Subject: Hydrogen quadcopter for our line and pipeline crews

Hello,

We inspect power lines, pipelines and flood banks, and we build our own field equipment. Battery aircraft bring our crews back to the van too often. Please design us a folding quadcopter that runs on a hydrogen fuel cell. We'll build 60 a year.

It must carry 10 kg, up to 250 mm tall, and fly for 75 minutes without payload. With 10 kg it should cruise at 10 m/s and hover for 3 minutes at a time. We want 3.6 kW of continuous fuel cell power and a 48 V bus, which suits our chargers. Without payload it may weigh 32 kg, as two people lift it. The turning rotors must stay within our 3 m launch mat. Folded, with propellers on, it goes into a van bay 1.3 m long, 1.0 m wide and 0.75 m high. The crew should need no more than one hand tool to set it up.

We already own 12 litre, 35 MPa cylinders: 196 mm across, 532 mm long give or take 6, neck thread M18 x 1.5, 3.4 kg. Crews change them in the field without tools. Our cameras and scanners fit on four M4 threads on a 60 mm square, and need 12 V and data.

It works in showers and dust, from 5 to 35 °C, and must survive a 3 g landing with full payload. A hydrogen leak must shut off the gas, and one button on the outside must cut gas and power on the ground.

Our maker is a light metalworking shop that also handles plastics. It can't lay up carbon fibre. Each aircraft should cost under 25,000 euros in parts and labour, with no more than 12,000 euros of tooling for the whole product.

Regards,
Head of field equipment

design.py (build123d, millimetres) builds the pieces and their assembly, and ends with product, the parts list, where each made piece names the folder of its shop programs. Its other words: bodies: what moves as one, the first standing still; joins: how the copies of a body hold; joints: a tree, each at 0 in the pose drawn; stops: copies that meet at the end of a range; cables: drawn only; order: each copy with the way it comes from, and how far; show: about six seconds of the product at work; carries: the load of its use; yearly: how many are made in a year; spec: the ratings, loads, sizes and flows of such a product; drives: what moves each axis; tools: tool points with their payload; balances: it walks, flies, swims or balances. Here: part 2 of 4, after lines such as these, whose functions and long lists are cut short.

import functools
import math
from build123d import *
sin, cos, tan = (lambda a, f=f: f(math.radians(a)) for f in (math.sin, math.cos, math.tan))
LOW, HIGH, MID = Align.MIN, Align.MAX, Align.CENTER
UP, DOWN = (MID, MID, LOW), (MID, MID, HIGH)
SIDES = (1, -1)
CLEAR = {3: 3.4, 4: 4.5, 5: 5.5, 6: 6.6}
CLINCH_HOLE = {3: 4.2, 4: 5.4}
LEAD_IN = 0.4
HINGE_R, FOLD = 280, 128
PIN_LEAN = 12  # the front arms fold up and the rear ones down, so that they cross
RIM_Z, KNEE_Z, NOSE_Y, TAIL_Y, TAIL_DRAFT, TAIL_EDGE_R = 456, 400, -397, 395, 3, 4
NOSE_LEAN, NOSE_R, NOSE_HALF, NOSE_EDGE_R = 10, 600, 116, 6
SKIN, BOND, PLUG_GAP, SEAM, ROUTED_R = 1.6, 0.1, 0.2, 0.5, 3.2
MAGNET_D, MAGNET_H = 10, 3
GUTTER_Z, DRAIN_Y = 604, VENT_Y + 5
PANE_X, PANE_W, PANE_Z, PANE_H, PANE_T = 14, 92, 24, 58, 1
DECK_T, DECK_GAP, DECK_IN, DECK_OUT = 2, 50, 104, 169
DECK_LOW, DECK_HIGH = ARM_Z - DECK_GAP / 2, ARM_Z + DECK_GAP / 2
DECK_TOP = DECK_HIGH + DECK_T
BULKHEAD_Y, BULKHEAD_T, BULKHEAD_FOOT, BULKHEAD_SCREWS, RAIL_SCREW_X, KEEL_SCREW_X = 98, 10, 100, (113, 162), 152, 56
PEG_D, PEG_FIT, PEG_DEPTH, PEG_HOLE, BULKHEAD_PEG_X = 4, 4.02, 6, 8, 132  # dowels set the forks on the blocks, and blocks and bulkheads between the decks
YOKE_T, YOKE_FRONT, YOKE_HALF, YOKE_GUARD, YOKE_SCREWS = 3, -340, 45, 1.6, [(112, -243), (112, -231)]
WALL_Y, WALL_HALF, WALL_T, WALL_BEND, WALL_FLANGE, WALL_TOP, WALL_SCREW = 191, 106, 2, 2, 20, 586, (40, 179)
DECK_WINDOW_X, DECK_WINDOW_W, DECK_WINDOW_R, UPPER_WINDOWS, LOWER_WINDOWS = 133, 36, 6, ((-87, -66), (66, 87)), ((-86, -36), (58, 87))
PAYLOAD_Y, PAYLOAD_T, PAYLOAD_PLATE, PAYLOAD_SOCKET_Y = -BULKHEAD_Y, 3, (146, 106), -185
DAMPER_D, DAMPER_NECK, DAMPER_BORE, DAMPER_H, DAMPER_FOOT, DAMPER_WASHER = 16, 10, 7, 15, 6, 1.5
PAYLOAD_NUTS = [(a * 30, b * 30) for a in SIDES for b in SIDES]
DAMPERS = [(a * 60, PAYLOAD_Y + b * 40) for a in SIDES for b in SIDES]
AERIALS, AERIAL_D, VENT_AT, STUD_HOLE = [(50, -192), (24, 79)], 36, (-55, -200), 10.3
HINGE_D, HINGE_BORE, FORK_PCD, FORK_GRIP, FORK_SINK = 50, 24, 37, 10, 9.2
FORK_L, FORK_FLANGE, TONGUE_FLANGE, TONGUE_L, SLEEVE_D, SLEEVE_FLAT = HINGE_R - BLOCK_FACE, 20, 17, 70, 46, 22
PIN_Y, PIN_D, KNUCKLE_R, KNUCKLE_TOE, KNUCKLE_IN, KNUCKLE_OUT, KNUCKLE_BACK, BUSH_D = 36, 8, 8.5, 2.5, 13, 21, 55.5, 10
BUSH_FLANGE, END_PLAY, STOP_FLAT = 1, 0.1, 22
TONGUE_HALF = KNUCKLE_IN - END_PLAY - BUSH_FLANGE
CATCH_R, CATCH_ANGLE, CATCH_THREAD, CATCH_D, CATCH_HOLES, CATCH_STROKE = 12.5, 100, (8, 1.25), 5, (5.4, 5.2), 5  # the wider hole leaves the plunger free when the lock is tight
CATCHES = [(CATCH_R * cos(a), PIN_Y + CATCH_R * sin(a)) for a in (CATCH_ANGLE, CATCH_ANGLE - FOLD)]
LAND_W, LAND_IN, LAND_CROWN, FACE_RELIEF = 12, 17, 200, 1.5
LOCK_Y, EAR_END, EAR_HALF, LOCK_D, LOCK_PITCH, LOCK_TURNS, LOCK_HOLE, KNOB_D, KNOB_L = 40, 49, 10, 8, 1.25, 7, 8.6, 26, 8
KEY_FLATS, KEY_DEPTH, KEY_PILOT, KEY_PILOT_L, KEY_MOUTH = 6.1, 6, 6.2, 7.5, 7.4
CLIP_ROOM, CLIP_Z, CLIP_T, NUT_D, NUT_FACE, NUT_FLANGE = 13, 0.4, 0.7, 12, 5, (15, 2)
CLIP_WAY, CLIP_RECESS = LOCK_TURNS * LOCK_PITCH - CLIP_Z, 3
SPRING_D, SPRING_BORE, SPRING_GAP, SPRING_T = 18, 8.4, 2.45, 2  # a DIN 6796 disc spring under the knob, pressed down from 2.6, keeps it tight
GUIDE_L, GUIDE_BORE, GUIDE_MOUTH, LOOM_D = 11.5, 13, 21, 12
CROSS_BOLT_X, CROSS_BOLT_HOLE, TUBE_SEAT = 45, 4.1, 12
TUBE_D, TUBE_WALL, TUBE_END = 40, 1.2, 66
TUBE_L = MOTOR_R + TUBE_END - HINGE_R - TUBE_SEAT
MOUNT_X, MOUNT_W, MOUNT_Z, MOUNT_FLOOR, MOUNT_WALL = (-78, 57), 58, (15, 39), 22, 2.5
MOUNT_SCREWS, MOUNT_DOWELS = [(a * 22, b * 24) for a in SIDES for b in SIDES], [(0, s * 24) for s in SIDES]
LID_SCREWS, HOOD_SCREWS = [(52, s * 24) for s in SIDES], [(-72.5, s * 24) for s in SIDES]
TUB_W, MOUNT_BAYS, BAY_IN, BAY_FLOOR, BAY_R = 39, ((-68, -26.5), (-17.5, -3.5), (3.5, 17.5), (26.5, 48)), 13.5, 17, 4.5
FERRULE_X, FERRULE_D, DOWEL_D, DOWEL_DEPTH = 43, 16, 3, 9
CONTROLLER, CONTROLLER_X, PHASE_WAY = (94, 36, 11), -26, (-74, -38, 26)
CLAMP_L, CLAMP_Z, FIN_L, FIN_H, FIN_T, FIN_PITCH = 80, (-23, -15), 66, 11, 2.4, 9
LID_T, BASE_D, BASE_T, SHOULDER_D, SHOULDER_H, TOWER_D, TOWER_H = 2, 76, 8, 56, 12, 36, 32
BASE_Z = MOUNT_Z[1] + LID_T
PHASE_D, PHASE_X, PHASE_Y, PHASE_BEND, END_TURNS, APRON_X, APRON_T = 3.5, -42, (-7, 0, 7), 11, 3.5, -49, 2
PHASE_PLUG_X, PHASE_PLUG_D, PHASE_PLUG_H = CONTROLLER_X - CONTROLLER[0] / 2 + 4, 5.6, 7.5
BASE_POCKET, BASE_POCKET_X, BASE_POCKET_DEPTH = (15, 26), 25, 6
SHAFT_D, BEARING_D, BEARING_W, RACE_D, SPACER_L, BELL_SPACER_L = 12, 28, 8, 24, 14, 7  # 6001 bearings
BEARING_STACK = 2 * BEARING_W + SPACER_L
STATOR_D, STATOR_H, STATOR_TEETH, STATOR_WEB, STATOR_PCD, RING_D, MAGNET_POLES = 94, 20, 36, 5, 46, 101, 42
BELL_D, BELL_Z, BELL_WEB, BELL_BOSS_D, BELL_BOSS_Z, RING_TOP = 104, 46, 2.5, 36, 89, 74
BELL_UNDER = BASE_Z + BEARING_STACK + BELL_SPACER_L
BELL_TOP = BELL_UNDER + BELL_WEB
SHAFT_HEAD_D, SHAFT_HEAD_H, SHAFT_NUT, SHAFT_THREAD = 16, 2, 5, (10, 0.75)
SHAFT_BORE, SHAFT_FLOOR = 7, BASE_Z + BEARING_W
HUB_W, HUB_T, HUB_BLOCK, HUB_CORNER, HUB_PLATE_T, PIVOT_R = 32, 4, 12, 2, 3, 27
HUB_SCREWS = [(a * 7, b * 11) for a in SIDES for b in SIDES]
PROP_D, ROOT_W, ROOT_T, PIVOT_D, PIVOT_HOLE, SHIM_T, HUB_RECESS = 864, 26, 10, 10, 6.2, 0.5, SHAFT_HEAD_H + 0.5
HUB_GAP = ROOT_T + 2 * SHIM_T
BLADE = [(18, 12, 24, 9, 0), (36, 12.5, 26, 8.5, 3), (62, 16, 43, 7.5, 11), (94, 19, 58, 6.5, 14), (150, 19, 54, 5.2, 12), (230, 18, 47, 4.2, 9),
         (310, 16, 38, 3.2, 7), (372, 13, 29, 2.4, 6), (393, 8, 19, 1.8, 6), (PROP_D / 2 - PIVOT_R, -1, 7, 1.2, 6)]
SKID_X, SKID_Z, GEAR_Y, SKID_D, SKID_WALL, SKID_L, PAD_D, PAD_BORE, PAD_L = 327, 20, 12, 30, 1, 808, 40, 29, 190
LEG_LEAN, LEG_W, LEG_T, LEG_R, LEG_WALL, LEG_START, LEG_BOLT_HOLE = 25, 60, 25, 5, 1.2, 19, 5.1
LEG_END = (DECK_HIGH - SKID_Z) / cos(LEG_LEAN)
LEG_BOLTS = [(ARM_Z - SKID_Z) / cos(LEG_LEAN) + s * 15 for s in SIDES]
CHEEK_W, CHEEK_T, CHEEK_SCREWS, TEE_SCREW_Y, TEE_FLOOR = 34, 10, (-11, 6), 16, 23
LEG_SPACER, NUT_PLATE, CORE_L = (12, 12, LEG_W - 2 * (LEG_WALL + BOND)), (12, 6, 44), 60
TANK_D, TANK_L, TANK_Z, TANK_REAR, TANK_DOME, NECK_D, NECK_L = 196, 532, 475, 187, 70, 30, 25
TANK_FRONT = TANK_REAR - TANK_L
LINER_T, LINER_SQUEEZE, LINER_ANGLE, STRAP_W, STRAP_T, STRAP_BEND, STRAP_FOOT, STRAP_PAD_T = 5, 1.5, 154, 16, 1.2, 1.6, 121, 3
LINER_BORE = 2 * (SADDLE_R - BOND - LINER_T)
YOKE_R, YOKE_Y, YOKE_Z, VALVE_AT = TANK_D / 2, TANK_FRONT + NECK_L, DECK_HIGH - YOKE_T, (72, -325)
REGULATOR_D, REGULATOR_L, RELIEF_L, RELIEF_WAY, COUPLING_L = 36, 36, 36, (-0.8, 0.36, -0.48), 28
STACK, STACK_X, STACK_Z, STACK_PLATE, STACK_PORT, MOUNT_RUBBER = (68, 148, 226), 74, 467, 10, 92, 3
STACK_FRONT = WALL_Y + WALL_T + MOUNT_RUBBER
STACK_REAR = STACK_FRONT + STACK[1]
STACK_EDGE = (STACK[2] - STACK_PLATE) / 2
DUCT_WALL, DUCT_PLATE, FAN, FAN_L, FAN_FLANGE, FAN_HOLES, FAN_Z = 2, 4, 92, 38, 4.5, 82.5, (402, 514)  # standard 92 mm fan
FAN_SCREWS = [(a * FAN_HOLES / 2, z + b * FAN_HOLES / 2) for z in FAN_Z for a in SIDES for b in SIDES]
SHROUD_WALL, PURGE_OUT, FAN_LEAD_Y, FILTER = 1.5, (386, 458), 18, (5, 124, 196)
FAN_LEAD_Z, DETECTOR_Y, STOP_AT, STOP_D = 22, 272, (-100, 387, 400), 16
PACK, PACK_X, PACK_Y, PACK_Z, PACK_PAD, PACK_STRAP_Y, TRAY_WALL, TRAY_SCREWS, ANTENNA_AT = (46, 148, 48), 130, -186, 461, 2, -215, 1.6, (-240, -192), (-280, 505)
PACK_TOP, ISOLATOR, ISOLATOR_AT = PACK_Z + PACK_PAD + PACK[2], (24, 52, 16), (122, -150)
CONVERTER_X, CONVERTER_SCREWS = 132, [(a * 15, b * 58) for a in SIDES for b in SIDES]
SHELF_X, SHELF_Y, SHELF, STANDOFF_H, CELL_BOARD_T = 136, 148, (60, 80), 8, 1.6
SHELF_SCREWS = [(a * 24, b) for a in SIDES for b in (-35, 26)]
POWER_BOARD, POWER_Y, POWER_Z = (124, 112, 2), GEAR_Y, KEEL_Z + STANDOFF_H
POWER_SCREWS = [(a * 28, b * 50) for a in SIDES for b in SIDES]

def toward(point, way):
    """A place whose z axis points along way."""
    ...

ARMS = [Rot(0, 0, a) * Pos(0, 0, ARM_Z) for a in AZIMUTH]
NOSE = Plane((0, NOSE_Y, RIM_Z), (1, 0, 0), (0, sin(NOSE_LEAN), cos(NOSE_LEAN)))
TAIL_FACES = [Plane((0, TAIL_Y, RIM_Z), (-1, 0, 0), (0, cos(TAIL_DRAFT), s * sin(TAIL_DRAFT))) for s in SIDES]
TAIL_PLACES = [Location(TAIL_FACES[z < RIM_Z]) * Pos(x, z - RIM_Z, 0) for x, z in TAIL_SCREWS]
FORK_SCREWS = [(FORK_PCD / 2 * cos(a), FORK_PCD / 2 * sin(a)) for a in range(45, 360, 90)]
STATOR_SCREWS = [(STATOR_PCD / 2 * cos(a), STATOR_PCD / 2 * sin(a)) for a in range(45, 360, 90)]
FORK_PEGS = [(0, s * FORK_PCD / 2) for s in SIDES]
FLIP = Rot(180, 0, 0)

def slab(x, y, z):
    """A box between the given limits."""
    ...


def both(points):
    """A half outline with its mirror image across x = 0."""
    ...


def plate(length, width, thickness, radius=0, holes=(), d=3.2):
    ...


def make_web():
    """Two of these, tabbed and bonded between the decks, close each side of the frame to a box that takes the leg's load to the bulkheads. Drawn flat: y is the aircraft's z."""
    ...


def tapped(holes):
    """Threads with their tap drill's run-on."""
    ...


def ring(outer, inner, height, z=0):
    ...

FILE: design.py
def make_liner():
    """Lines a saddle, from the x axis round."""
    with BuildPart() as p:
        with BuildSketch(Plane.XZ):
            with Locations((LINER_BORE / 2, 0)):
                Rectangle(LINER_T, BULKHEAD_T, align=(LOW, MID))
        revolve(axis=Axis.Z, revolution_arc=LINER_ANGLE)
    return p.part


def fan_shroud(back):
    """Leads the fans' warm air, and the purged gas with it, to the tail's slots, so that none returns to the stacks."""
    half, z = FAN / 2 + 1, (FAN_Z[0] - FAN / 2 - 1, FAN_Z[1] + FAN / 2 + 1)
    with BuildPart() as p:
        add(slab((-half - SHROUD_WALL, half + SHROUD_WALL), (back, TAIL_Y), (z[0] - SHROUD_WALL, z[1] + SHROUD_WALL)))
        add(slab((-half, half), (back, TAIL_Y), z), mode=Mode.SUBTRACT)
        for face in TAIL_FACES:
            split(bisect_by=face.offset(-SKIN - 0.7), keep=Keep.BOTTOM)
        with Locations(*[toward((-half, back + FAN_LEAD_Y, h + FAN_LEAD_Z), (1, 0, 0)) for h in FAN_Z]):
            Cylinder(4, 6, mode=Mode.SUBTRACT)
        with Locations(toward((0, *PURGE_OUT), (1, 0, 0))):
            Cylinder(2.2, 2 * FAN, mode=Mode.SUBTRACT)
    return p.part


def filter_frames(back):
    """A shallow frame before each stack; the foam is tucked in behind its lip, and pulled out to be washed."""
    x, y, (t, length, height) = STACK_X + STACK[0] / 2, STACK_FRONT + STACK[1] / 2, FILTER
    room = lambda grow: ((y - length / 2 - grow, y + length / 2 + grow), (STACK_Z - height / 2 - grow, STACK_Z + height / 2 + grow))
    with BuildPart() as p:
        add(slab((x + 0.3, x + t + SHROUD_WALL), *room(SHROUD_WALL)))
        for s in SIDES:
            z = (STACK_Z + s * (height / 2 + SHROUD_WALL), STACK_Z + s * (height / 2 - 20))
            add([slab((x + 0.3, x + 3), (y + length / 2, back), z), slab((STACK_X, x + 3), (STACK_REAR, back), z)])
        add([slab((x, x + t), *room(0)), slab((x, x + 2 * t), *room(-4))], mode=Mode.SUBTRACT)
        mirror(about=Plane.YZ)
    return p.part


def stop_bracket(back):
    """Holds the stop button behind its hole in the tail pan."""
    x, y, z = STOP_AT
    with BuildPart() as p:
        add(slab((x - 14, x + 16), (STACK_REAR, y), (z - 15, z + 15)))
        add(slab((x - 15, x + 13), (STACK_REAR + DUCT_WALL, y - DUCT_WALL), (z - 13, z + 13)), mode=Mode.SUBTRACT)
        add(slab((x, -STACK_X), (STACK_REAR, back), (z - 15, z + 15)))
        with Locations(toward(STOP_AT, (0, 1, 0))):
            Cylinder(STOP_D / 2 + 0.2, 3 * DUCT_WALL, mode=Mode.SUBTRACT)
    return p.part


def make_duct():
    """Closes the room between the stacks, so that the fans draw their air through the cells."""
    half, z = STACK_X - STACK[0] / 2 - 0.2, (STACK_Z - STACK[2] / 2, STACK_Z + STACK[2] / 2)
    back, seat = STACK_REAR + DUCT_WALL, STACK_REAR + DUCT_PLATE
    with BuildPart() as p:
        add(slab((-half, half), (STACK_FRONT, back), z))
        add(slab((-half - 1, half + 1), (STACK_FRONT + DUCT_WALL, STACK_REAR), (z[0] + DUCT_WALL, z[1] - DUCT_WALL)), mode=Mode.SUBTRACT)
        add(slab((-STACK_X - 8, STACK_X + 8), (STACK_REAR, back), z))
        add(slab((-FAN / 2 - 2, FAN / 2 + 2), (back, seat), (z[0], FAN_Z[1] + FAN / 2 + 2)))
        with Locations(*[toward((x, seat, h), (0, -1, 0)) for x, h in FAN_SCREWS]):
            Cylinder(2, DUCT_PLATE, align=UP, mode=Mode.SUBTRACT)
        for place in TAIL_PLACES:
            with Locations(place * Pos(0, 0, -SKIN)):
                Cone(5.5, 4.5, place.position.Y - SKIN - back + 1, align=DOWN)
                Cylinder(2, 8, align=DOWN, mode=Mode.SUBTRACT)
        with BuildSketch(Plane.XZ.offset(-seat)):
            with Locations(*[(0, h) for h in FAN_Z]):
                Circle(FAN / 2 - 2)
            with Locations(*[(s * STACK_X, STACK_Z + e * STACK_EDGE) for s in SIDES for e in SIDES]):
                Circle(CLEAR[4] / 2)
        extrude(amount=DUCT_PLATE, mode=Mode.SUBTRACT)
        with Locations((0, DRAIN_Y, z[1]), (0, DETECTOR_Y, z[1])):  # the gutter drains in here, and the air under the roof is drawn through the leak detector
            Hole(4, DUCT_WALL)
        with Locations((0, STACK_REAR - 10, z[0])):
            Cylinder(2, DUCT_WALL, align=UP, mode=Mode.SUBTRACT)  # water drains off
        add([fan_shroud(back), filter_frames(back), stop_bracket(back)])
    return p.part


def make_pack_tray():
    """Holds a buffer pack, and a satellite antenna ahead of it; x = 0 is its middle."""
    half, ends = PACK[0] / 2 + 0.3, (PACK_Y - PACK[1] / 2 - 0.3, PACK_Y + PACK[1] / 2 + 0.3)
    floor, (antenna_y, antenna_z) = PACK_Z - 1.5, ANTENNA_AT
    with BuildPart() as p:
        add(slab((-half - TRAY_WALL, half + TRAY_WALL), (ends[0] - TRAY_WALL, ends[1] + TRAY_WALL), (floor, PACK_Z + 16)))
        add(slab((-half, half), ends, (PACK_Z, PACK_Z + 20)), mode=Mode.SUBTRACT)
        add(slab((-17, 17), (antenna_y - 17, ends[0]), (floor, antenna_z)))
        add(slab((-15, 15), (antenna_y - 15, ends[0] - 2), (floor, antenna_z - 2)), mode=Mode.SUBTRACT)
        with Locations(*[(0, y, DECK_TOP) for y in (*TRAY_SCREWS, -130)]):
            Cylinder(5.5, PACK_Z - DECK_TOP, align=UP)
        with Locations(*[(0, y, PACK_Z) for y in TRAY_SCREWS]):
            CounterBoreHole(CLEAR[3] / 2, 3.5, 2)
    return p.part


def make_avionics_shelf():
    return plate(*SHELF, DECK_T, 3, SHELF_SCREWS, CLEAR[3])


def make_cell_board():
    return plate(*SHELF, CELL_BOARD_T, 0, SHELF_SCREWS)


def make_power_board():
    return plate(*POWER_BOARD, 0, POWER_SCREWS)


def make_payload_plate():
    """The payload's face: four M4 clinch nuts on a 60 mm square. It rests on rubber that four bolts carry, so it stays on if the rubber fails."""
    with BuildPart() as p:
        with BuildSketch():
            RectangleRounded(*PAYLOAD_PLATE, 13)
            with Locations(*[(x, y - PAYLOAD_Y) for x, y in DAMPERS]):
                Circle(DAMPER_NECK / 2, mode=Mode.SUBTRACT)
            with Locations(*PAYLOAD_NUTS):
                Circle(CLINCH_HOLE[4] / 2, mode=Mode.SUBTRACT)
            RectangleRounded(40, 76, 12, mode=Mode.SUBTRACT)
            with Locations(*[(s * 51, 0) for s in SIDES]):
                RectangleRounded(24, 44, 10, mode=Mode.SUBTRACT)
        extrude(amount=PAYLOAD_T)
    return p.part


# ---- Landing gear, in the leg's frame: z up the leg from the skid's axis
def make_leg():
    with BuildPart() as p:
        with BuildSketch(Plane.XY.offset(LEG_START)):
            RectangleRounded(LEG_T, LEG_W, LEG_R)
            RectangleRounded(LEG_T - 2 * LEG_WALL, LEG_W - 2 * LEG_WALL, LEG_R - LEG_WALL, mode=Mode.SUBTRACT)
        extrude(amount=LEG_END)
        split(bisect_by=Plane((0, 0, LEG_END), z_dir=(sin(LEG_LEAN), 0, cos(LEG_LEAN))), keep=Keep.BOTTOM)  # butts under the upper deck
        with Locations(*[toward((0, 0, z), (0, 1, 0)) for z in LEG_BOLTS]):
            Cylinder(LEG_BOLT_HOLE / 2, LEG_W + 2, mode=Mode.SUBTRACT)
    return p.part


def leg_spacer_holes():
    return [((0, 0, s * LEG_SPACER[2] / 2), (0, 0, -s), 5, 11) for s in SIDES]


def make_leg_spacer():
    """Bonded across the leg, so that the cheeks clamp on solid metal"""
    with BuildPart() as p:
        Box(*LEG_SPACER)
        add(tapped(leg_spacer_holes()), mode=Mode.SUBTRACT)
    return p.part


def cheek_holes():
    shift = DECK_GAP / 2 * tan(LEG_LEAN)
    return [((s * (shift + x), -s * DECK_GAP / 2, 0), (0, s, 0), 4, 7.5) for s in SIDES for x in CHEEK_SCREWS]


def cheek_sketch():
    shift, half = DECK_GAP / 2 * tan(LEG_LEAN), DECK_GAP / 2
    with BuildSketch() as s:
        Polygon((shift - CHEEK_W / 2, -half), (shift + CHEEK_W / 2, -half), (CHEEK_W / 2 - shift, half), (-CHEEK_W / 2 - shift, half), align=None)
        fillet(s.vertices(), 1.5)
        with Locations(*cheek_bolts()):
            Circle(LEG_BOLT_HOLE / 2, mode=Mode.SUBTRACT)
    return s.sketch


def make_leg_cheek():  # drawn flat: y is the aircraft's z
    with BuildPart() as p:
        extrude(cheek_sketch(), CHEEK_T / 2, both=True)
        add(tapped(cheek_holes()), mode=Mode.SUBTRACT)
    return p.part


def cheek_bolts():
    half = (LEG_BOLTS[0] - LEG_BOLTS[1]) / 2
    return [(-s * half * sin(LEG_LEAN), s * half * cos(LEG_LEAN)) for s in SIDES]


def make_skid_tee():
    """A saddle on the skid, and a plug that is bonded into the leg."""
    inside = 2 * (LEG_WALL + PLUG_GAP)
    with BuildPart() as p:
        with BuildSketch(Plane.XY.offset(9.5)):
            RectangleRounded(LEG_T, LEG_W, LEG_R)
        extrude(amount=LEG_START - 9.5)
        with BuildSketch(Plane.XY.offset(LEG_START)):
            RectangleRounded(LEG_T - inside, LEG_W - inside, LEG_R - inside / 2)
        extrude(amount=40)
        chamfer(p.faces().sort_by(Axis.Z)[-1].edges(), 1)
        with BuildSketch(Plane.XY.offset(TEE_FLOOR)):
            RectangleRounded(LEG_T - 10, LEG_W - 10, 3)
        extrude(amount=40, mode=Mode.SUBTRACT)
        Cylinder(SKID_D / 2, LEG_W + 2, rotation=(90, 0, 0), mode=Mode.SUBTRACT)
        with Locations(*[(0, s * TEE_SCREW_Y, 0) for s in SIDES]):
            Cylinder(CLEAR[4] / 2, 60, align=UP, mode=Mode.SUBTRACT)
    return p.part


def make_nut_plate():
    """Lies in the tee and takes the skid's two screws"""
    with BuildPart() as p:
        Box(*NUT_PLATE)
        with Locations(*[toward((0, 0, s * TEE_SCREW_Y), (0, 1, 0)) for s in SIDES]):
            Cylinder(2, NUT_PLATE[1], mode=Mode.SUBTRACT)
    return p.part


def make_skid_core():
    """Bonded in the skid's middle, so that the screws can't crush the tube. A rod with a collar, keyed in its notches, sets it on the holes"""
    r = SKID_D / 2 - SKID_WALL - PLUG_GAP
    with BuildPart() as p:
        with BuildSketch(Plane.XZ):
            Circle(r)
            Circle(r - 2.5, mode=Mode.SUBTRACT)
        extrude(amount=CORE_L / 2, both=True)
        chamfer([e for e in p.edges().filter_by(GeomType.CIRCLE) if e.radius > r - 1], 1)
        with Locations(*[(0, s * TEE_SCREW_Y, 0) for s in SIDES]):
            Cylinder(7, 2 * r - 4.5)
            Cylinder(CLEAR[4] / 2, SKID_D, mode=Mode.SUBTRACT)
        with Locations((0, CORE_L / 2, 0)):
            Box(SKID_D, 8, 5, mode=Mode.SUBTRACT)
    return p.part


def make_skid():
    with BuildPart() as p:
        with BuildSketch(Plane.XZ):
            Circle(SKID_D / 2)
            Circle(SKID_D / 2 - SKID_WALL, mode=Mode.SUBTRACT)
        extrude(amount=SKID_L / 2, both=True)
        with Locations(*[(0, s * TEE_SCREW_Y, 0) for s in SIDES]):
            Cylinder(CLEAR[4] / 2, SKID_D + 2, mode=Mode.SUBTRACT)
    return p.part


def make_skid_sleeve():
    return ring(PAD_D, PAD_BORE, PAD_L)


# ---- Arm fold
def hinge_flange(lug, reach):
    """The outline of a hinge half across the arm, as y and z: barrel, the lug for the pin, and the ear of the lock."""
    with BuildSketch() as s:
        Circle(HINGE_D / 2)
        RectangleRounded(EAR_END, 2 * EAR_HALF, EAR_HALF - 1, align=(HIGH, MID))
        Rectangle(reach, 2 * lug, align=(LOW, MID))
        fillet([v for v in s.vertices() if abs(math.hypot(v.X, v.Y) - HINGE_D / 2) < 0.01 and abs(v.Y) > 1], 5.5)
    return s.sketch


def fork_knuckle():
    toe, slope = (KNUCKLE_R, PIN_Y - KNUCKLE_R), [(KNUCKLE_R, PIN_Y + 10), (1, KNUCKLE_BACK)]
    with BuildSketch() as s:
        Polygon((-FORK_FLANGE, toe[1]), toe, *slope, (-FORK_FLANGE, KNUCKLE_BACK), align=None)
        fillet(s.vertices().sort_by_distance(toe)[0], KNUCKLE_TOE)
        fillet([s.vertices().sort_by_distance(corner)[0] for corner in slope], 6)
    return s.sketch


def fork_lands():
    """Across the arm, as y and z."""
    with BuildSketch() as s:
        Circle(HINGE_D / 2)
        Rectangle(LAND_W, HINGE_D + 2, mode=Mode.INTERSECT)
        Rectangle(HINGE_D, 2 * LAND_IN, mode=Mode.SUBTRACT)
    return s.sketch


def make_fork():
    relieved = Plane.YZ.offset(-FACE_RELIEF)
    with BuildPart() as p:
        extrude(relieved * fork_lands(), 2 * FACE_RELIEF, (1, 0, 0))
        with Locations((-LAND_CROWN, 0, 0)):
            Cylinder(LAND_CROWN, HINGE_D + 2, mode=Mode.INTERSECT)
        extrude(relieved * hinge_flange(KNUCKLE_OUT, PIN_Y), FORK_FLANGE - FACE_RELIEF, (-1, 0, 0))
        with Locations(relieved):
            Cylinder(HINGE_D / 2, FORK_L - FACE_RELIEF, align=DOWN)
        extrude(fork_knuckle(), KNUCKLE_OUT, both=True)
        add(slab((-FORK_L, 20), (STOP_FLAT, 60), (-KNUCKLE_IN, KNUCKLE_IN)), mode=Mode.SUBTRACT)
        with Locations(Plane.YZ):
            Cylinder(HINGE_BORE / 2, FORK_L, align=DOWN, mode=Mode.SUBTRACT)
            with Locations(*FORK_SCREWS):
                CounterBoreHole(CLEAR[5] / 2, FORK_SINK / 2, FORK_L - FORK_GRIP, FORK_L)
            with Locations((-LOCK_Y, 0)):
                CounterBoreHole(NUT_D / 2, CLIP_ROOM / 2, CLIP_RECESS, FORK_FLANGE)
        with Locations(*[toward((-FORK_L, y, z), (1, 0, 0)) for y, z in FORK_PEGS]):
            Cylinder(PEG_FIT / 2, PEG_HOLE, align=UP, mode=Mode.SUBTRACT)
            Cylinder(PEG_D / 2 - 0.1, PEG_HOLE + 2, align=UP, mode=Mode.SUBTRACT)
        with Locations((0, PIN_Y, 0)):
            Cylinder(PIN_D / 2, HINGE_D, mode=Mode.SUBTRACT)
        with Locations(CATCHES[0]):  # in both knuckles, so that the plunger hangs below on every arm
            Cylinder(CATCH_THREAD[0] / 2, HINGE_D, mode=Mode.SUBTRACT)
    return p.part


def tongue_knuckle():
    """Its nose meets the flat on the fork's barrel when the arm is folded."""
    gap, normal, top = PIN_Y - STOP_FLAT, 270 - FOLD, 17.5
    nose = [((gap - top * sin(normal)) / cos(normal), PIN_Y + top), (-KNUCKLE_R, PIN_Y + (gap + KNUCKLE_R * cos(normal)) / sin(normal))]
    with BuildSketch() as s:
        Polygon((TONGUE_FLANGE, PIN_Y - KNUCKLE_R), (TONGUE_FLANGE, PIN_Y + 7), (7, PIN_Y + top), *nose, (-KNUCKLE_R, PIN_Y - KNUCKLE_R), align=None)
        fillet([v for v in s.vertices() if v.X < TONGUE_FLANGE], 3.3)
    return s.sketch


def sleeve_section():
    with BuildSketch() as s:
        Circle(SLEEVE_D / 2)
        Rectangle(SLEEVE_D, 2 * SLEEVE_FLAT, mode=Mode.INTERSECT)  # seats for the cross bolt
    return s.sketch


def make_tongue():
    with BuildPart() as p:
        extrude(Plane.YZ * hinge_flange(TONGUE_HALF, PIN_Y), TONGUE_FLANGE, (1, 0, 0))
        extrude(Plane.YZ * sleeve_section(), TONGUE_L, (1, 0, 0))
        extrude(Plane.XY.offset(-TONGUE_HALF) * tongue_knuckle(), 2 * TONGUE_HALF, (0, 0, 1))
        with Locations(Plane.YZ.offset(TONGUE_L)):
            CounterBoreHole(HINGE_BORE / 2, TUBE_D / 2 + BOND, TONGUE_L - TUBE_SEAT, TONGUE_L)
        chamfer([e for e in p.edges().filter_by(GeomType.CIRCLE) if abs(e.radius - TUBE_D / 2 - BOND) < 0.01 and e.arc_center.X > TONGUE_L - 1], LEAD_IN)
        with Locations(toward((0, -LOCK_Y, 0), (-1, 0, 0))):
            CounterBoreHole(LOCK_HOLE / 2, CLIP_ROOM / 2, CLIP_WAY, TONGUE_FLANGE)
        for place, d in zip(CATCHES, CATCH_HOLES):
            with Locations(place):
                Cylinder(d / 2, 2 * TONGUE_HALF, mode=Mode.SUBTRACT)
        with Locations((0, PIN_Y, 0)):
            Cylinder(BUSH_D / 2, HINGE_D, mode=Mode.SUBTRACT)
        with Locations((CROSS_BOLT_X, 0, 0)):
            Cylinder(CROSS_BOLT_HOLE / 2, HINGE_D, mode=Mode.SUBTRACT)
    return p.part


def turned(profile):
    """A piece turned about z from its profile (radius, z)."""
    with BuildPart() as p:
        with BuildSketch(Plane.XZ):
            Polygon(*profile, align=None)
        revolve(axis=Axis.Z)
    return p.part


PIN_FIT, PIN_GROOVE_D, PIN_GROOVE, PIN_TIP, PIN_HEAD = PIN_D - 0.03, 6, (-KNUCKLE_OUT - 0.1, -KNUCKLE_OUT - 0.85), -KNUCKLE_OUT - 3, (12, 2.5)
PIN_NECK_D, PIN_NECK_Z = 7.5, KNUCKLE_OUT - 1.2  # run-out for the grinding wheel


def make_hinge_pin():
    """Hardened and ground, as it takes the lock's pull."""
    r, root, neck, (head_d, head_h) = PIN_FIT / 2, PIN_GROOVE_D / 2, PIN_NECK_D / 2, PIN_HEAD
    return turned([(0, PIN_TIP), (r - 0.5, PIN_TIP), (r, PIN_TIP + 0.5), (r, PIN_GROOVE[1]), (root, PIN_GROOVE[1]), (root, PIN_GROOVE[0]), (r, PIN_GROOVE[0]),  # groove for DIN 6799 6
                   (r, PIN_NECK_Z), (neck, PIN_NECK_Z), (neck, KNUCKLE_OUT),
                   (head_d / 2, KNUCKLE_OUT), (head_d / 2, KNUCKLE_OUT + head_h - 0.5), (head_d / 2 - 0.5, KNUCKLE_OUT + head_h), (0, KNUCKLE_OUT + head_h)])


LOCK_NECK, LOCK_COLLAR, LOCK_SEAT = 6.2, 13, -TONGUE_FLANGE - SPRING_GAP
LOCK_THREAD, LOCK_GROOVE, LOCK_KNOB = (NUT_FACE + LOCK_D, NUT_FACE), (CLIP_Z + CLIP_T + 0.05, CLIP_Z), LOCK_SEAT - 5
LOCK_PROFILE = [(LOCK_D / 2 - 1, LOCK_THREAD[0]), (LOCK_D / 2, LOCK_THREAD[0] - 1), (LOCK_D / 2, NUT_FACE), (LOCK_NECK / 2, NUT_FACE), (LOCK_NECK / 2, CLIP_RECESS), (LOCK_D / 2, CLIP_RECESS),
                (LOCK_D / 2, LOCK_GROOVE[0]), (PIN_GROOVE_D / 2, LOCK_GROOVE[0]), (PIN_GROOVE_D / 2, CLIP_Z), (LOCK_D / 2, CLIP_Z),  # groove for DIN 6799 6
                (LOCK_D / 2, LOCK_SEAT), (LOCK_COLLAR / 2, LOCK_SEAT), (LOCK_COLLAR / 2, LOCK_KNOB), (KNOB_D / 2 - 1, LOCK_KNOB), (KNOB_D / 2, LOCK_KNOB - 1),
                (KNOB_D / 2, LOCK_KNOB - KNOB_L + 1), (KNOB_D / 2 - 1, LOCK_KNOB - KNOB_L)]


def make_lock_screw():
    """M8 with a knurled knob and a hexagon socket; z = 0 is the joint face. Its clip keeps it in the tongue"""
    end, r, mouth = LOCK_KNOB - KNOB_L, KEY_PILOT / 2, KEY_MOUTH / 2
    with BuildPart() as p:
        add(turned([(0, LOCK_THREAD[0]), *LOCK_PROFILE, (mouth, end), (r, end + mouth - r), (r, end + KEY_PILOT_L), (0, end + KEY_PILOT_L + r * tan(20))]))
        with BuildSketch(Plane.XY.offset(end)):
            RegularPolygon(KEY_FLATS / 2, 6, major_radius=False)
        extrude(amount=KEY_DEPTH, mode=Mode.SUBTRACT)
    return p.part


NUT_PRESS, NUT_BACK = NUT_D + 0.04, FORK_FLANGE + NUT_FLANGE[1]

NUT_PROFILE = [(NUT_PRESS / 2 - LEAD_IN, NUT_FACE), (NUT_PRESS / 2, NUT_FACE + LEAD_IN), (NUT_PRESS / 2, FORK_FLANGE), (NUT_FLANGE[0] / 2, FORK_FLANGE), (NUT_FLANGE[0] / 2, NUT_BACK)]


def make_lock_nut():
    """Pressed into the fork's ear from behind, so that the screw runs in steel and pulls on the flange"""
    return turned([(LOCK_D / 2, NUT_FACE + LEAD_IN), (LOCK_D / 2 + LEAD_IN, NUT_FACE), *NUT_PROFILE, (LOCK_D / 2, NUT_BACK)])


def make_lead_guide():
    """A bell mouth in each half of the hinge, in which the leads' sleeve slides and bends; z = 0 is its mouth"""
    outer = HINGE_BORE / 2 - PLUG_GAP
    with BuildPart() as p:
        with BuildSketch(Plane.XZ):
            with BuildLine():
                Polyline((GUIDE_MOUTH / 2, 0), (outer, 0), (outer, GUIDE_L - LEAD_IN), (outer - LEAD_IN, GUIDE_L), (GUIDE_BORE / 2 + 1, GUIDE_L), (GUIDE_BORE / 2, GUIDE_L - 1))
                TangentArc((GUIDE_BORE / 2, GUIDE_L - 1), (GUIDE_MOUTH / 2, 0), tangent=(0, -1))
            make_face()
        revolve(axis=Axis.Z)
    return p.part


def arm_tube(roll):
    """x = 0 is the end in the tongue."""
    with BuildPart() as p:
        with BuildSketch(Plane.YZ):
            Circle(TUBE_D / 2)
            Circle(TUBE_D / 2 - TUBE_WALL, mode=Mode.SUBTRACT)
        extrude(amount=TUBE_L)
        with Locations(Pos(CROSS_BOLT_X - TUBE_SEAT, 0, 0) * Rot(roll, 0, 0)):
            Cylinder(CROSS_BOLT_HOLE / 2, TUBE_D + 2, mode=Mode.SUBTRACT)
        with Locations((TUBE_L - TUBE_END + FERRULE_X, 0, 0)):
            Cylinder(FERRULE_D / 2, TUBE_D, align=UP, mode=Mode.SUBTRACT)
    return p.part


def make_left_arm_tube():
    return arm_tube(PIN_LEAN)


def make_right_arm_tube():
    return arm_tube(-PIN_LEAN)


# ---- Motor mount
def mount_plan():
    with BuildSketch() as s:
        with Locations((MOUNT_X[0], 0)):
            RectangleRounded(MOUNT_X[1] - MOUNT_X[0], MOUNT_W, 4, align=(LOW, MID))
    return s.sketch


def mount_pocket():
    with BuildSketch() as s:
        with Locations((sum(MOUNT_X) / 2, 0)):
            RectangleRounded(MOUNT_X[1] - MOUNT_X[0] - 2 * MOUNT_WALL, TUB_W, 5.5)
    return s.sketch


def mount_bays():
    """Deeper pockets on both sides of the tube, between the screws' bosses"""
    with BuildSketch() as s:
        for start, end in MOUNT_BAYS:
            with Locations((start, BAY_IN)):
                RectangleRounded(end - start, MOUNT_W / 2 - MOUNT_WALL - BAY_IN, BAY_R, align=LOW)
        mirror(about=Plane.XZ)
    return s.sketch


def mount_holes():
    return [((x, y, MOUNT_Z[1]), (0, 0, -1), 3, 8) for x, y in LID_SCREWS + HOOD_SCREWS]


def make_motor_mount():
    """A tub on the tube that holds the speed controller and takes its heat."""
    with BuildPart() as p:
        extrude(Plane.XY.offset(MOUNT_Z[0]) * mount_plan(), MOUNT_Z[1] - MOUNT_Z[0], (0, 0, 1))
        extrude(Plane.XY.offset(MOUNT_FLOOR) * mount_pocket(), MOUNT_Z[1], (0, 0, 1), mode=Mode.SUBTRACT)
        extrude(Plane.XY.offset(BAY_FLOOR) * mount_bays(), MOUNT_Z[1], (0, 0, 1), mode=Mode.SUBTRACT)
        Cylinder(TUBE_D / 2, 200, rotation=(0, 90, 0), mode=Mode.SUBTRACT)
        with Locations(Plane.XY.offset(MOUNT_Z[1])):
            with Locations(*MOUNT_SCREWS):
                Hole(CLEAR[4] / 2, 30)
            with Locations(*MOUNT_DOWELS):
                Hole(DOWEL_D / 2, DOWEL_DEPTH)
                Hole(DOWEL_D / 2 - 0.1, DOWEL_DEPTH + 2)
            with Locations((FERRULE_X, 0)):
                Hole(FERRULE_D / 2, 30)
        add(tapped(mount_holes()), mode=Mode.SUBTRACT)
    return p.part


def clamp_plan():
    with BuildSketch() as s:
        RectangleRounded(CLAMP_L, MOUNT_W, 8)
        with Locations(*MOUNT_SCREWS):
            Circle(CLEAR[4] / 2, mode=Mode.SUBTRACT)
    return s.sketch


def clamp_fins():
    with BuildSketch() as s:
        with GridLocations(0, FIN_PITCH, 1, 5):
            SlotOverall(FIN_L, FIN_T)
    return s.sketch


def make_mount_clamp():
    """Its four screws take 0.8 N m each, which holds 32 N m about the tube and doesn't dent it."""
    underside = Plane.XY.offset(CLAMP_Z[0])
    with BuildPart() as p:
        extrude(underside * clamp_plan(), CLAMP_Z[1] - CLAMP_Z[0], (0, 0, 1))
        extrude(underside * clamp_fins(), FIN_H, (0, 0, -1))
        Cylinder(TUBE_D / 2, 200, rotation=(0, 90, 0), mode=Mode.SUBTRACT)
    return p.part


def make_motor_plate():
    """Closes the tub, and keeps the lower bearing in."""
    with BuildPart() as p:
        with BuildSketch():
            add(mount_plan())
            Circle(RACE_D / 2, mode=Mode.SUBTRACT)
            for places, d in ((MOUNT_SCREWS, CLEAR[4]), (MOUNT_DOWELS + LID_SCREWS + HOOD_SCREWS, CLEAR[3])):
                with Locations(*places):
                    Circle(d / 2, mode=Mode.SUBTRACT)
            with Locations((PHASE_WAY[0], 0)):  # the motor's leads run in here to their sockets under the hood
                RectangleRounded(PHASE_WAY[1] - PHASE_WAY[0], PHASE_WAY[2], 4, align=(LOW, MID), mode=Mode.SUBTRACT)
        extrude(amount=LID_T)
    return p.part


def make_plug_hood():
    """Covers the plugs of the motor's leads. It slides on after them, with its apron between the leads and the bell's rim; z = 0 lies on the motor plate."""
    x0, x1 = MOUNT_X[0] - 1, -BELL_D / 2 - 2
    with BuildPart() as p:
        with BuildSketch(Plane.XZ) as s:
            Polygon((x0, 0), (APRON_X, 0), (APRON_X, APRON_T), (x1, APRON_T), (x1, 6), (x0 + 9, 17), (x0, 17), align=None)
            fillet(s.vertices().group_by(Axis.Y)[-1], 2.5)
            fillet(s.vertices().group_by(Axis.X)[-1], 0.9)
        extrude(amount=MOUNT_W / 2, both=True)
        with BuildSketch(Plane.XZ):
            Polygon((x0 + 2, 0), (x1 - 2, 0), (x1 - 2, 5), (x0 + 8, 15), (x0 + 2, 15), align=None)
        extrude(amount=18, both=True, mode=Mode.SUBTRACT)
        with Locations(*[(x, y, 17) for x, y in HOOD_SCREWS]):
            CounterBoreHole(CLEAR[3] / 2, 3.2, 13, 17)
    return p.part


FERRULE_R = FERRULE_D / 2 + 0.04
FERRULE_PROFILE = [(FERRULE_R - LEAD_IN, -5), (FERRULE_R, LEAD_IN - 5), (FERRULE_R, 0), (FERRULE_D / 2 + 2, 0), (FERRULE_D / 2 + 2, 1.5)]
FERRULE_BORE, FERRULE_FLARE = 13.5, 0.4


def make_ferrule():
    """An insulating bush for the leads. Pressed into two reamed holes, it sets the mount upright on the tube; z = 0 lies on the tub's floor"""
    r, (_, low), (_, high) = FERRULE_BORE / 2, FERRULE_PROFILE[0], FERRULE_PROFILE[-1]
    return turned([(r, low + FERRULE_FLARE), (r + FERRULE_FLARE, low), *FERRULE_PROFILE, (r + FERRULE_FLARE, high), (r, high - FERRULE_FLARE)])


def make_end_cap():
    """Closes the tube; its foot guards the clamp. x = 0 is the tube's end."""
    with BuildPart() as p:
        with BuildSketch(Plane.YZ.offset(-8)):
            Circle(TUBE_D / 2 + 2)
        extrude(amount=13)
        fillet(p.faces().sort_by(Axis.X)[-1].edges(), 4)
        with BuildSketch(Plane.XZ) as s:
            Polygon((-1, -18), (-8, -18), (-8, -22), (-17, -22), (-17, -40), (-9, -40), (-1, -27), align=None)
            fillet(s.vertices().group_by(Axis.Y)[0], 2.5)
        extrude(amount=10, both=True)
        with Locations(Plane.YZ):
            Cylinder(TUBE_D / 2 + PLUG_GAP, 30, align=DOWN, mode=Mode.SUBTRACT)
    return p.part


# ---- Motor
TOWER_R = TOWER_D / 2 - 0.02
BASE_PROFILE = [(BEARING_D / 2 + LEAD_IN, 0), (BASE_D / 2, 0), (BASE_D / 2, BASE_T), (SHOULDER_D / 2, BASE_T), (SHOULDER_D / 2, SHOULDER_H), (TOWER_R, SHOULDER_H),
                (TOWER_R, TOWER_H - LEAD_IN), (TOWER_R - LEAD_IN, TOWER_H), (RACE_D / 2, TOWER_H), (RACE_D / 2, BEARING_STACK), (BEARING_D / 2, BEARING_STACK), (BEARING_D / 2, LEAD_IN)]


def base_pockets():
    """In the underside, where the motor plate closes them."""
    with BuildSketch() as s:
        with Locations(*[(side * BASE_POCKET_X, 0) for side in SIDES]):
            RectangleRounded(*BASE_POCKET, BAY_R)
    return s.sketch


def make_motor_base():
    """z = 0 lies on the motor plate. Both 6001 bearings sit in one 28 H7 bore, under a lip that takes the thrust."""
    with BuildPart() as p:
        add(turned(BASE_PROFILE))
        extrude(base_pockets(), BASE_POCKET_DEPTH, (0, 0, 1), mode=Mode.SUBTRACT)
        for places, d in ((MOUNT_SCREWS, 4), (STATOR_SCREWS, 3), (MOUNT_DOWELS, DOWEL_D)):
            with Locations(*places):
                Cylinder(d / 2, SHOULDER_H, align=UP, mode=Mode.SUBTRACT)
    return p.part


BELL_VENTS, BELL_VENT = 6, (22, 42, 6)  # inner radius, outer radius, width of a spoke


def bell_vents():
    inner, outer, spoke = BELL_VENT
    with BuildSketch() as s:
        Circle(outer)
        Circle(inner, mode=Mode.SUBTRACT)
        with PolarLocations(0, BELL_VENTS // 2, angular_range=180):
            Rectangle(BELL_D, spoke, mode=Mode.SUBTRACT)
        fillet(s.vertices(), 3.5)
    return s.sketch


RING_SEAT = RING_D / 2 + 0.03
BELL_PROFILE = [(RING_SEAT + LEAD_IN, BELL_Z), (BELL_D / 2, BELL_Z), (BELL_D / 2, BELL_TOP - 2), (BELL_D / 2 - 2, BELL_TOP), (BELL_BOSS_D / 2, BELL_TOP), (BELL_BOSS_D / 2, BELL_BOSS_Z),
                (SHAFT_D / 2, BELL_BOSS_Z), (SHAFT_D / 2, BELL_UNDER), (RING_SEAT - 2, BELL_UNDER), (RING_SEAT - 2, RING_TOP), (RING_SEAT, RING_TOP), (RING_SEAT, BELL_Z + LEAD_IN)]


def make_bell():
    with BuildPart() as p:
        add(turned(BELL_PROFILE))
        extrude(Plane.XY.offset(BELL_UNDER) * bell_vents(), BELL_WEB, (0, 0, 1), mode=Mode.SUBTRACT)
        with Locations(*[(x, y, BELL_BOSS_Z) for x, y in HUB_SCREWS]):
            Hole(2, BELL_BOSS_Z - BELL_UNDER)
    return p.part


SHAFT_PRESS, SHAFT_SLIDE, SHAFT_TIP = SHAFT_D + 0.04, SHAFT_D - 0.01, BASE_Z - SHAFT_NUT - 1
SHAFT_PROFILE = [(4.5, SHAFT_TIP), (5, SHAFT_TIP + 0.5), (5, BASE_Z + 0.5), (4.4, BASE_Z + 0.5), (4.4, BASE_Z + 2), (SHAFT_SLIDE / 2 - LEAD_IN, BASE_Z + 2), (SHAFT_SLIDE / 2, BASE_Z + 2 + LEAD_IN),
                 (SHAFT_SLIDE / 2, BELL_UNDER - 1), (SHAFT_PRESS / 2, BELL_UNDER - 0.5), (SHAFT_PRESS / 2, BELL_BOSS_Z), (SHAFT_HEAD_D / 2 - 0.03, BELL_BOSS_Z),
                 (SHAFT_HEAD_D / 2 - 0.03, BELL_BOSS_Z + SHAFT_HEAD_H - LEAD_IN), (SHAFT_HEAD_D / 2 - 0.03 - LEAD_IN, BELL_BOSS_Z + SHAFT_HEAD_H)]


def make_shaft():
    """Hollow, and pressed into the bell; its head centres the hub, and its M10 x 0.75 nut clamps the inner rings."""
    r = SHAFT_BORE / 2
    return turned([(0, SHAFT_TIP), *SHAFT_PROFILE, (r, BELL_BOSS_Z + SHAFT_HEAD_H), (r, SHAFT_FLOOR + r * tan(20)), (0, SHAFT_FLOOR)])


INNER_SPACER, OUTER_SPACER = (16, SHAFT_D + 0.1), (BEARING_D - 0.1, RACE_D + 0.5)


def make_inner_spacer():
    return ring(*INNER_SPACER, SPACER_L)


def make_bell_spacer():
    return ring(*INNER_SPACER, BELL_SPACER_L)


def make_outer_spacer():
    return ring(*OUTER_SPACER, SPACER_L)


# ---- Blade hub
def hub_plan():
    with BuildSketch() as s:
        RectangleRounded(2 * PIVOT_R + ROOT_W, HUB_W, 12)
        with Locations(*HUB_SCREWS):
            Circle(CLEAR[4] / 2, mode=Mode.SUBTRACT)
        with Locations(*[(side * PIVOT_R, 0) for side in SIDES]):
            Circle(PIVOT_HOLE / 2, mode=Mode.SUBTRACT)
    return s.sketch


def make_hub():
    """z = 0 lies on the bell; the block in its middle ends the blades' swing."""
    with BuildPart() as p:
        extrude(hub_plan(), HUB_T, (0, 0, 1))
        with BuildSketch(Plane.XY.offset(HUB_T)):
            RectangleRounded(2 * HUB_BLOCK, HUB_W, HUB_CORNER)
            with Locations(*HUB_SCREWS):
                Circle(CLEAR[4] / 2, mode=Mode.SUBTRACT)
        extrude(amount=HUB_GAP)
        Cylinder(SHAFT_HEAD_D / 2, HUB_RECESS, align=UP, mode=Mode.SUBTRACT)
    return p.part


def make_hub_plate():
    with BuildPart() as p:
        extrude(hub_plan(), HUB_PLATE_T, (0, 0, 1))
    return p.part


PIVOT_SLEEVE = (PIVOT_D - 0.05, 6.1, HUB_GAP - 0.1)  # shorter than the gap, so that the bolt presses the shims


def make_pivot_sleeve():
    return ring(*PIVOT_SLEEVE)


# ---- Bought units
def aerofoil(x, lead, chord, thickness, twist):
    camber = 0.04 * chord * min(twist / 6, 1)
    half = lambda u: max(1.3 * thickness * math.sqrt(u) * (1 - u), 0.3 * u)
    turn = lambda u, h: (lead - u * chord * cos(twist) - h * sin(twist), (0.3 - u) * chord * sin(twist) + h * cos(twist))
    steps = (1, 0.75, 0.5, 0.25, 0.08)
    top, bottom = ([turn(u, 4 * camber * u * (1 - u) + s * half(u)) for u in steps] for s in SIDES)
    with BuildSketch(Plane.YZ.offset(x)) as s:
        with BuildLine():
            Spline(*top, turn(0, 0), *bottom[::-1])
            Line(bottom[0], top[0])
        make_face()
    return s.sketch


def blade(spin):
    sections = [aerofoil(*row) for row in BLADE]
    with BuildPart() as p:
        loft(sections)
        with BuildSketch():
            Circle(ROOT_W / 2)
            Rectangle(24, ROOT_W, align=(LOW, MID))
            Circle(PIVOT_D / 2, mode=Mode.SUBTRACT)
        extrude(amount=ROOT_T / 2, both=True)
        if spin < 0:
            mirror(about=Plane.XZ, mode=Mode.REPLACE)
    return p.part


def make_stator():
    """Laminations on a hub, with a coil on each tooth; z = 0 lies on the base's shoulder."""
    with BuildPart() as p:
        with BuildSketch():
            Circle(34)
            with PolarLocations(33, STATOR_TEETH):
                Rectangle(STATOR_D / 2 - 33.1, 3.4, align=(LOW, MID))
            Circle(29, mode=Mode.SUBTRACT)
        extrude(amount=STATOR_H)
        with PolarLocations(39.5, STATOR_TEETH):
            with Locations((0, 0, STATOR_H / 2)):
                Box(10, 5.4, STATOR_H + 2 * END_TURNS)
        add([ring(60, TOWER_D, STATOR_WEB), ring(TOWER_D + 3, TOWER_D, STATOR_H)])
        with Locations(*STATOR_SCREWS):
            Cylinder(CLEAR[3] / 2, STATOR_WEB, align=UP, mode=Mode.SUBTRACT)
    return p.part


def make_magnet_ring():
    with BuildPart() as p:
        add(ring(RING_D, RING_D - 2.4, STATOR_H + 2))
        with PolarLocations(STATOR_D / 2 + 0.5, MAGNET_POLES):
            with Locations((0, 0, 1)):
                Box(2.2, 6, STATOR_H, align=(LOW, MID, LOW))
    return p.part


def make_speed_controller():
    """The supply and signal leads plug into its outer end, the motor's leads into the top of its inner end, by three right-angle plugs."""
    with BuildPart() as p:
        Box(*CONTROLLER, align=UP)
        fillet(p.edges().filter_by(Axis.Z), 4)
        with Locations(*[(PHASE_PLUG_X - CONTROLLER_X, y, CONTROLLER[2]) for y in PHASE_Y]):
            Cylinder(PHASE_PLUG_D / 2, PHASE_PLUG_H, align=UP)
    return p.part


def make_cylinder():
    """12 L at 35 MPa, with a round shoulder and a dished base; neck M18 x 1.5; z = 0 is the neck's face."""
    shoulder, base = NECK_L + TANK_D / 2, TANK_L - TANK_DOME
    with BuildPart() as p:
        with BuildSketch(Plane.XZ):
            for wall, mode in ((0, Mode.ADD), (5, Mode.SUBTRACT)):
                with Locations((0, shoulder)):
                    Circle(TANK_D / 2 - wall, mode=mode)
                    Rectangle(TANK_D - 2 * wall, base - shoulder, align=(MID, LOW), mode=mode)
                with Locations((0, base)):
                    Ellipse(TANK_D / 2 - wall, TANK_DOME - wall, mode=mode)
            Rectangle(NECK_D, NECK_L + 4, align=(MID, LOW))
            Rectangle(18, NECK_L + 10, align=(MID, LOW), mode=Mode.SUBTRACT)
            split(bisect_by=Plane.YZ)
        revolve(axis=Axis.Z)
    return p.part


def make_regulator():
    """Fill port and shut-off knob point at the hatch; the pressure sensor and the relief's coupling are on the right, an M10 x 1 outlet on the left."""
    with BuildPart() as p:
        with Locations(toward((0, 0, 0), (0, -1, 0))):
            Cylinder(REGULATOR_D / 2, REGULATOR_L, align=UP)
            Cylinder(9, 16, align=DOWN)
        with Locations(toward((0, -REGULATOR_L / 2, 0), (0, sin(15), cos(15)))):
            Cylinder(7, 34, align=UP)
            Cylinder(4.5, 46, align=UP)
        with Locations(toward((0, -REGULATOR_L / 2, 0), (-1, 0, 1))):
            Cylinder(4, 36, align=UP)
            with Locations((0, 0, 36)):
                Cylinder(9, 8, align=UP)
        with Locations(toward((0, -REGULATOR_L / 2, 0), (-1, 0, 0))):
            Cylinder(9, 46, align=UP)
        with Locations(toward((0, -REGULATOR_L / 2, 0), RELIEF_WAY)):
            Cylinder(6, RELIEF_L, align=UP)
        with Locations(toward((20, -REGULATOR_L / 2, 0), (-1, 0, 0))):
            Cylinder(9, 10, align=UP)
            Cylinder(5, 10, align=UP, mode=Mode.SUBTRACT)
    return p.part


def valve(thread, stub, body, coil):
    """A solenoid valve with a threaded stub on -z, and its coil and socket on +z."""
    with BuildPart() as p:
        Cylinder(thread / 2, stub, align=DOWN)
        Box(body, body, 14, align=UP)
        Cylinder(body / 2 - 0.5, 14 + coil, align=UP)
        Box(8, 5, 18 + coil, align=UP)
    return p.part


def make_stack():
    """An air-cooled stack of 60 cells between end plates; air crosses it along x."""
    w, length, h = STACK
    with BuildPart() as p:
        Box(w, length, h)
        with Locations(*[(s * w / 2, 0, 0) for s in SIDES]):
            with Locations(*[(0, 0, 10 * k) for k in range(-9, 10)]):
                Box(8, length - 30, 6, mode=Mode.SUBTRACT)  # mouths of the cathode channels
        with Locations(*[toward((x, -length / 2, s * STACK_EDGE), (0, 1, 0)) for s in SIDES for x in (-24, 24)], *[toward((0, length / 2, s * STACK_EDGE), (0, -1, 0)) for s in SIDES]):
            Cylinder(2, 10, align=UP, mode=Mode.SUBTRACT)
        with Locations(*[toward((0, -length / 2, s * STACK_PORT), (0, -1, 0)) for s in SIDES]):
            Cylinder(6, MOUNT_RUBBER + WALL_T + 1, align=UP)  # gas inlet above, outlet below
        with Locations(toward((0, -length / 2 - MOUNT_RUBBER - WALL_T - 1, -STACK_PORT), (0, 1, 0))):
            Cylinder(4, 8, align=UP, mode=Mode.SUBTRACT)
        with Locations(*[toward((0, -length / 2, z), (0, -1, 0)) for z in (58, 46, 34)]):
            Cylinder(4, 4, align=UP)  # sockets: plus, minus, and one for temperature and voltage
    return p.part


def make_fan():
    with BuildPart() as p:
        with BuildSketch():
            RectangleRounded(FAN, FAN, 4)
            Circle(FAN / 2 - 2, mode=Mode.SUBTRACT)
        extrude(amount=FAN_L)
        with Locations((0, 0, FAN_L)):
            with GridLocations(FAN_HOLES, FAN_HOLES, 2, 2):
                CounterBoreHole(CLEAR[3] / 2, 3.5, FAN_L - FAN_FLANGE, FAN_L)
        Cylinder(20, FAN_L - 1, align=UP)
        with PolarLocations(19, 4):
            Box(FAN / 2 - 20, 3, 3, align=(LOW, MID, LOW))
        with PolarLocations(30, 7):
            with Locations((0, 0, 20)):
                Box(23, 26, 1.2, rotation=(45, 0, 0))
    return p.part


def make_converter():
    with BuildPart() as p:
        add(slab((-25, 25), (-52, 52), (3, 40)))
        for s in SIDES:
            add(slab((-25, 25), (s * 52, s * 64), (0, 3)))
            add(slab((-25, 25), (s * 51, s * 53), (0, 8)))
        with Locations(*[(x, 0, 40) for x in range(-20, 21, 8)]):
            Box(5, 110, 12, align=DOWN, mode=Mode.SUBTRACT)
        with Locations(*CONVERTER_SCREWS):
            Cylinder(CLEAR[3] / 2, 8, mode=Mode.SUBTRACT)
    return p.part


def case(length, width, height, radius, holes=()):
    """A plain housed unit standing on z = 0, with M3 holes from below."""
    with BuildPart() as p:
        Box(length, width, height, align=UP)
        fillet(p.edges().filter_by(Axis.Z), radius)
        chamfer(p.faces().sort_by(Axis.Z)[-1].edges(), 1)
        if holes:
            with Locations(*holes):
                Cylinder(1.5, 6, align=UP, mode=Mode.SUBTRACT)
    return p.part


def make_isolator():
    """Lies in the battery's plus lead, outside the cells that the manager taps; its plug is pulled for service and transport."""
    with BuildPart() as p:
        add(case(*ISOLATOR, 3))
        with Locations((0, -10, ISOLATOR[2])):
            Box(11, 22, 12, align=UP)
    return p.part


def edge_guard(ends):
    """A rubber channel round a deck's cable way; z = 0 is the deck's underside."""
    length = ends[1] - ends[0]
    with BuildPart() as p:
        for grow, z, height in ((1.5, -0.8, 0.8), (0, 0, DECK_T), (1.5, DECK_T, 0.8)):
            with BuildSketch(Plane.XY.offset(z)):
                RectangleRounded(DECK_WINDOW_W + 2 * grow, length + 2 * grow, DECK_WINDOW_R + grow)
                RectangleRounded(DECK_WINDOW_W - 1.6, length - 1.6, DECK_WINDOW_R - 0.8, mode=Mode.SUBTRACT)
            extrude(amount=height)
    return p.part


def yoke_guard():
    """A rubber channel on the yoke's bow, about the bow's centre; z = 0 is the yoke's underside."""
    sweep = 2 * math.degrees(math.asin((YOKE_HALF - 3) / YOKE_R))
    with BuildPart() as p:
        with BuildSketch(Plane.XZ):
            with Locations((YOKE_R, YOKE_T / 2)):
                Rectangle(2 * YOKE_GUARD, YOKE_T + 1.6)
                Rectangle(YOKE_GUARD, YOKE_T, align=(LOW, MID), mode=Mode.SUBTRACT)
        revolve(axis=Axis.Z, revolution_arc=sweep)
    return Rot(0, 0, -90 - sweep / 2) * p.part


def plunger_body():
    """z = 0 lies on the knuckle, and the thread runs to +z."""
    with BuildPart() as p:
        Cylinder(CATCH_THREAD[0] / 2, KNUCKLE_OUT - KNUCKLE_IN, align=UP)
        with BuildSketch():
            RegularPolygon(5, 6, major_radius=False)
        extrude(amount=-6)
        Cylinder(CATCH_D / 2 + 0.03, 30, mode=Mode.SUBTRACT)
    return p.part


def plunger_pin():
    r, tip = CATCH_D / 2, KNUCKLE_OUT - KNUCKLE_IN + CATCH_STROKE
    return turned([(0, tip), (r - 0.5, tip), (r, tip - 0.5), (r, -6), (5.5, -6), (5.5, -12), (7.5, -14), (7.5, -17), (6.5, -18), (0, -18)])


def make_pack_strap():
    """Round the pack, its tray and the deck."""
    half, top = PACK[0] / 2, PACK_TOP
    with BuildPart() as p:
        with BuildSketch(Plane.XZ.offset(-10)):
            for grow, mode in ((1.5, Mode.ADD), (0, Mode.SUBTRACT)):
                Polygon(*both([(half + 3 + grow, DECK_HIGH - grow), (half + 3 + grow, PACK_Z + 16), (half + grow, top + grow)]), align=None, mode=mode)
        extrude(amount=20)
    return p.part


# ---- Standard parts
def screw(kind, d, length):
    """ISO 4762 cap, ISO 7380 button or ISO 10642 countersunk screw; z = 0 bears on the work."""
    key = {3: 2, 4: 2.5, 5: 3, 6: 4}[d] + (kind == 4762) * 0.5
    if kind == 4762:
        r, top = {3: 2.75, 4: 3.5, 5: 4.25}[d], d
        head = [(d / 2, 0), (r, 0), (r, 0.9 * d), (r - 0.1 * d, d)]
    elif kind == 7380:
        r, top = {3: 2.85, 4: 3.8, 6: 5.25}[d], 0.55 * d
        head = [(d / 2, 0), (r, 0), (r, 0.15 * top), (0.85 * r, 0.55 * top), (0.48 * r, top)]
    else:
        r, top = 1.12 * d, 0
        head = [(d / 2, d / 2 - r), (r, 0)]
    with BuildPart() as p:
        add(turned([(0, -length), (0.38 * d, -length), (d / 2, 0.12 * d - length), *head, (0, top)]))
        with BuildSketch(Plane.XY.offset(top)):
            RegularPolygon(key / 2, 6, major_radius=False)
        extrude(amount=-0.35 * d, mode=Mode.SUBTRACT)
    return p.part


def nut(d, flats, height, insert=0):
    with BuildPart() as p:
        with BuildSketch():
            RegularPolygon(flats / 2, 6, major_radius=False)
        extrude(amount=height)
        if insert:
            Cylinder(0.46 * flats, height + insert, align=UP)
        Cylinder(d / 2, 20, mode=Mode.SUBTRACT)
    return p.part


def make_e_clip():
    with BuildPart() as p:
        add(ring(12, PIN_GROOVE_D, CLIP_T))
        add(slab((0, 7), (-2.6, 2.6), (-1, 1)), mode=Mode.SUBTRACT)
    return p.part


def clinch_nut(d):
    body, shank, height = {3: (6.3, 4.2, 1.5), 4: (7.9, 5.4, 2)}[d]
    return turned([(d / 2, -0.9), (shank / 2, -0.9), (shank / 2, 0), (body / 2, 0), (body / 2, height), (d / 2, height)])


def up(x, y, z):
    return Pos(x, y, z)


def down(x, y, z):
    return Pos(x, y, z) * FLIP


def sided(points):
    """Places on the left deck, then the same on the right one."""
    return [(s * x, y) for s in SIDES for x, y in points]


def each(frames, places):
    return [frame * place for frame in frames for place in places]


HOME = Location()
ALONG_X, ALONG_Y = Rot(0, 90, 0), Rot(-90, 0, 0)
PANE_ANGLE = math.degrees(PANE_X / NOSE_R)
PANES = [Location(NOSE) * Pos(0, NOSE_R, PANE_Z + PANE_H / 2) * Rot(0, a, 0) * Rot(0, 0, PANE_ANGLE) * Pos(0, -NOSE_R - BOND, -PANE_H / 2) * Rot(90, 0, 0) for a in (0, 180)]
STACKS = [Pos(s * STACK_X, STACK_FRONT + STACK[1] / 2, STACK_Z) for s in SIDES]
TUBES = [arm * Pos(HINGE_R + TUBE_SEAT, 0, 0) for arm in ARMS]
DUCT_BACK, FAN_SEAT, PURGE_Y, GAS_Y = STACK_REAR + DUCT_WALL, STACK_REAR + DUCT_PLATE, WALL_Y - 1, TANK_FRONT - REGULATOR_L / 2
DETECTORS = [Pos(0, DETECTOR_Y, STACK_Z + STACK[2] / 2), Location(Plane((17 - PACK_X, ANTENNA_AT[0], 482), (0, 0, 1), (1, 0, 0)))]

if __name__ == "__main__":
    button = {size: screw(7380, *size) for size in ((3, 6), (3, 8), (3, 10), (4, 8), (4, 10), (4, 12), (4, 16), (4, 25), (4, 30), (4, 45), (6, 25))}
    cap = {size: screw(4762, *size) for size in ((3, 12), (4, 50), (4, 65), (4, 70), (5, 20))}
    sunk, lock_nut = screw(10642, 3, 8), {4: nut(4, 7, 3.2, 1.8), 6: nut(6, 10, 5.2, 1.8)}
    clinch, standoff, insert = {d: clinch_nut(d) for d in (3, 4)}, ring(4.2, 3, STANDOFF_H), {3: ring(4, 3, 4, -4), 4: ring(5, 4, 6, -6)}
    magnet, dowel, shaft_nut = Cylinder(MAGNET_D / 2, MAGNET_H, align=UP), turned([(0, 0), (1.2, 0), (1.5, 0.3), (1.5, 15.7), (1.2, 16), (0, 16)]), nut(10, 16, SHAFT_NUT - 1, 1)
    inner_ring, outer_ring, e_clip = ring(17.1, SHAFT_D, BEARING_W), ring(BEARING_D, 17.2, BEARING_W), make_e_clip()
    disc_spring = turned([(SPRING_BORE / 2, SPRING_GAP - SPRING_T), (SPRING_D / 2, 0), (SPRING_D / 2, SPRING_T), (SPRING_BORE / 2, SPRING_GAP)])
    washer, air_filter, detector, web, guide, lock_nut_bush = ring(9, 4.3, 0.8), Box(*FILTER), case(34, 24, 14, 3), make_web(), make_lead_guide(), make_lock_nut()
    peg = {n: turned([(0, 0), (1.6, 0), (2, 0.4), (2, n - 0.4), (1.6, n), (0, n)]) for n in (8, 12)}
    plunger, plunger_bolt, stud_nut, lamp_plug = plunger_body(), plunger_pin(), nut(10, 13, 3), case(8, 26, 7, 2)
    aerial = turned([(0, 8), (5, 8), (5, 0), (AERIAL_D / 2, 0), (AERIAL_D / 2, -14), (AERIAL_D / 2 - 5, -19), (0, -19)])
    vent = turned([(0, 20), (5, 20), (5, 0), (8, 0), (8, -4), (5, -4), (5, -10), (3, -10), (3, 14), (0, 14)])
    stop_button = turned([(0, -30), (7, -30), (7, -10), (STOP_D / 2, -10), (STOP_D / 2, 0), (10, 0), (10, 9), (14.5, 9), (14.5, 16), (11, 20), (0, 21)])
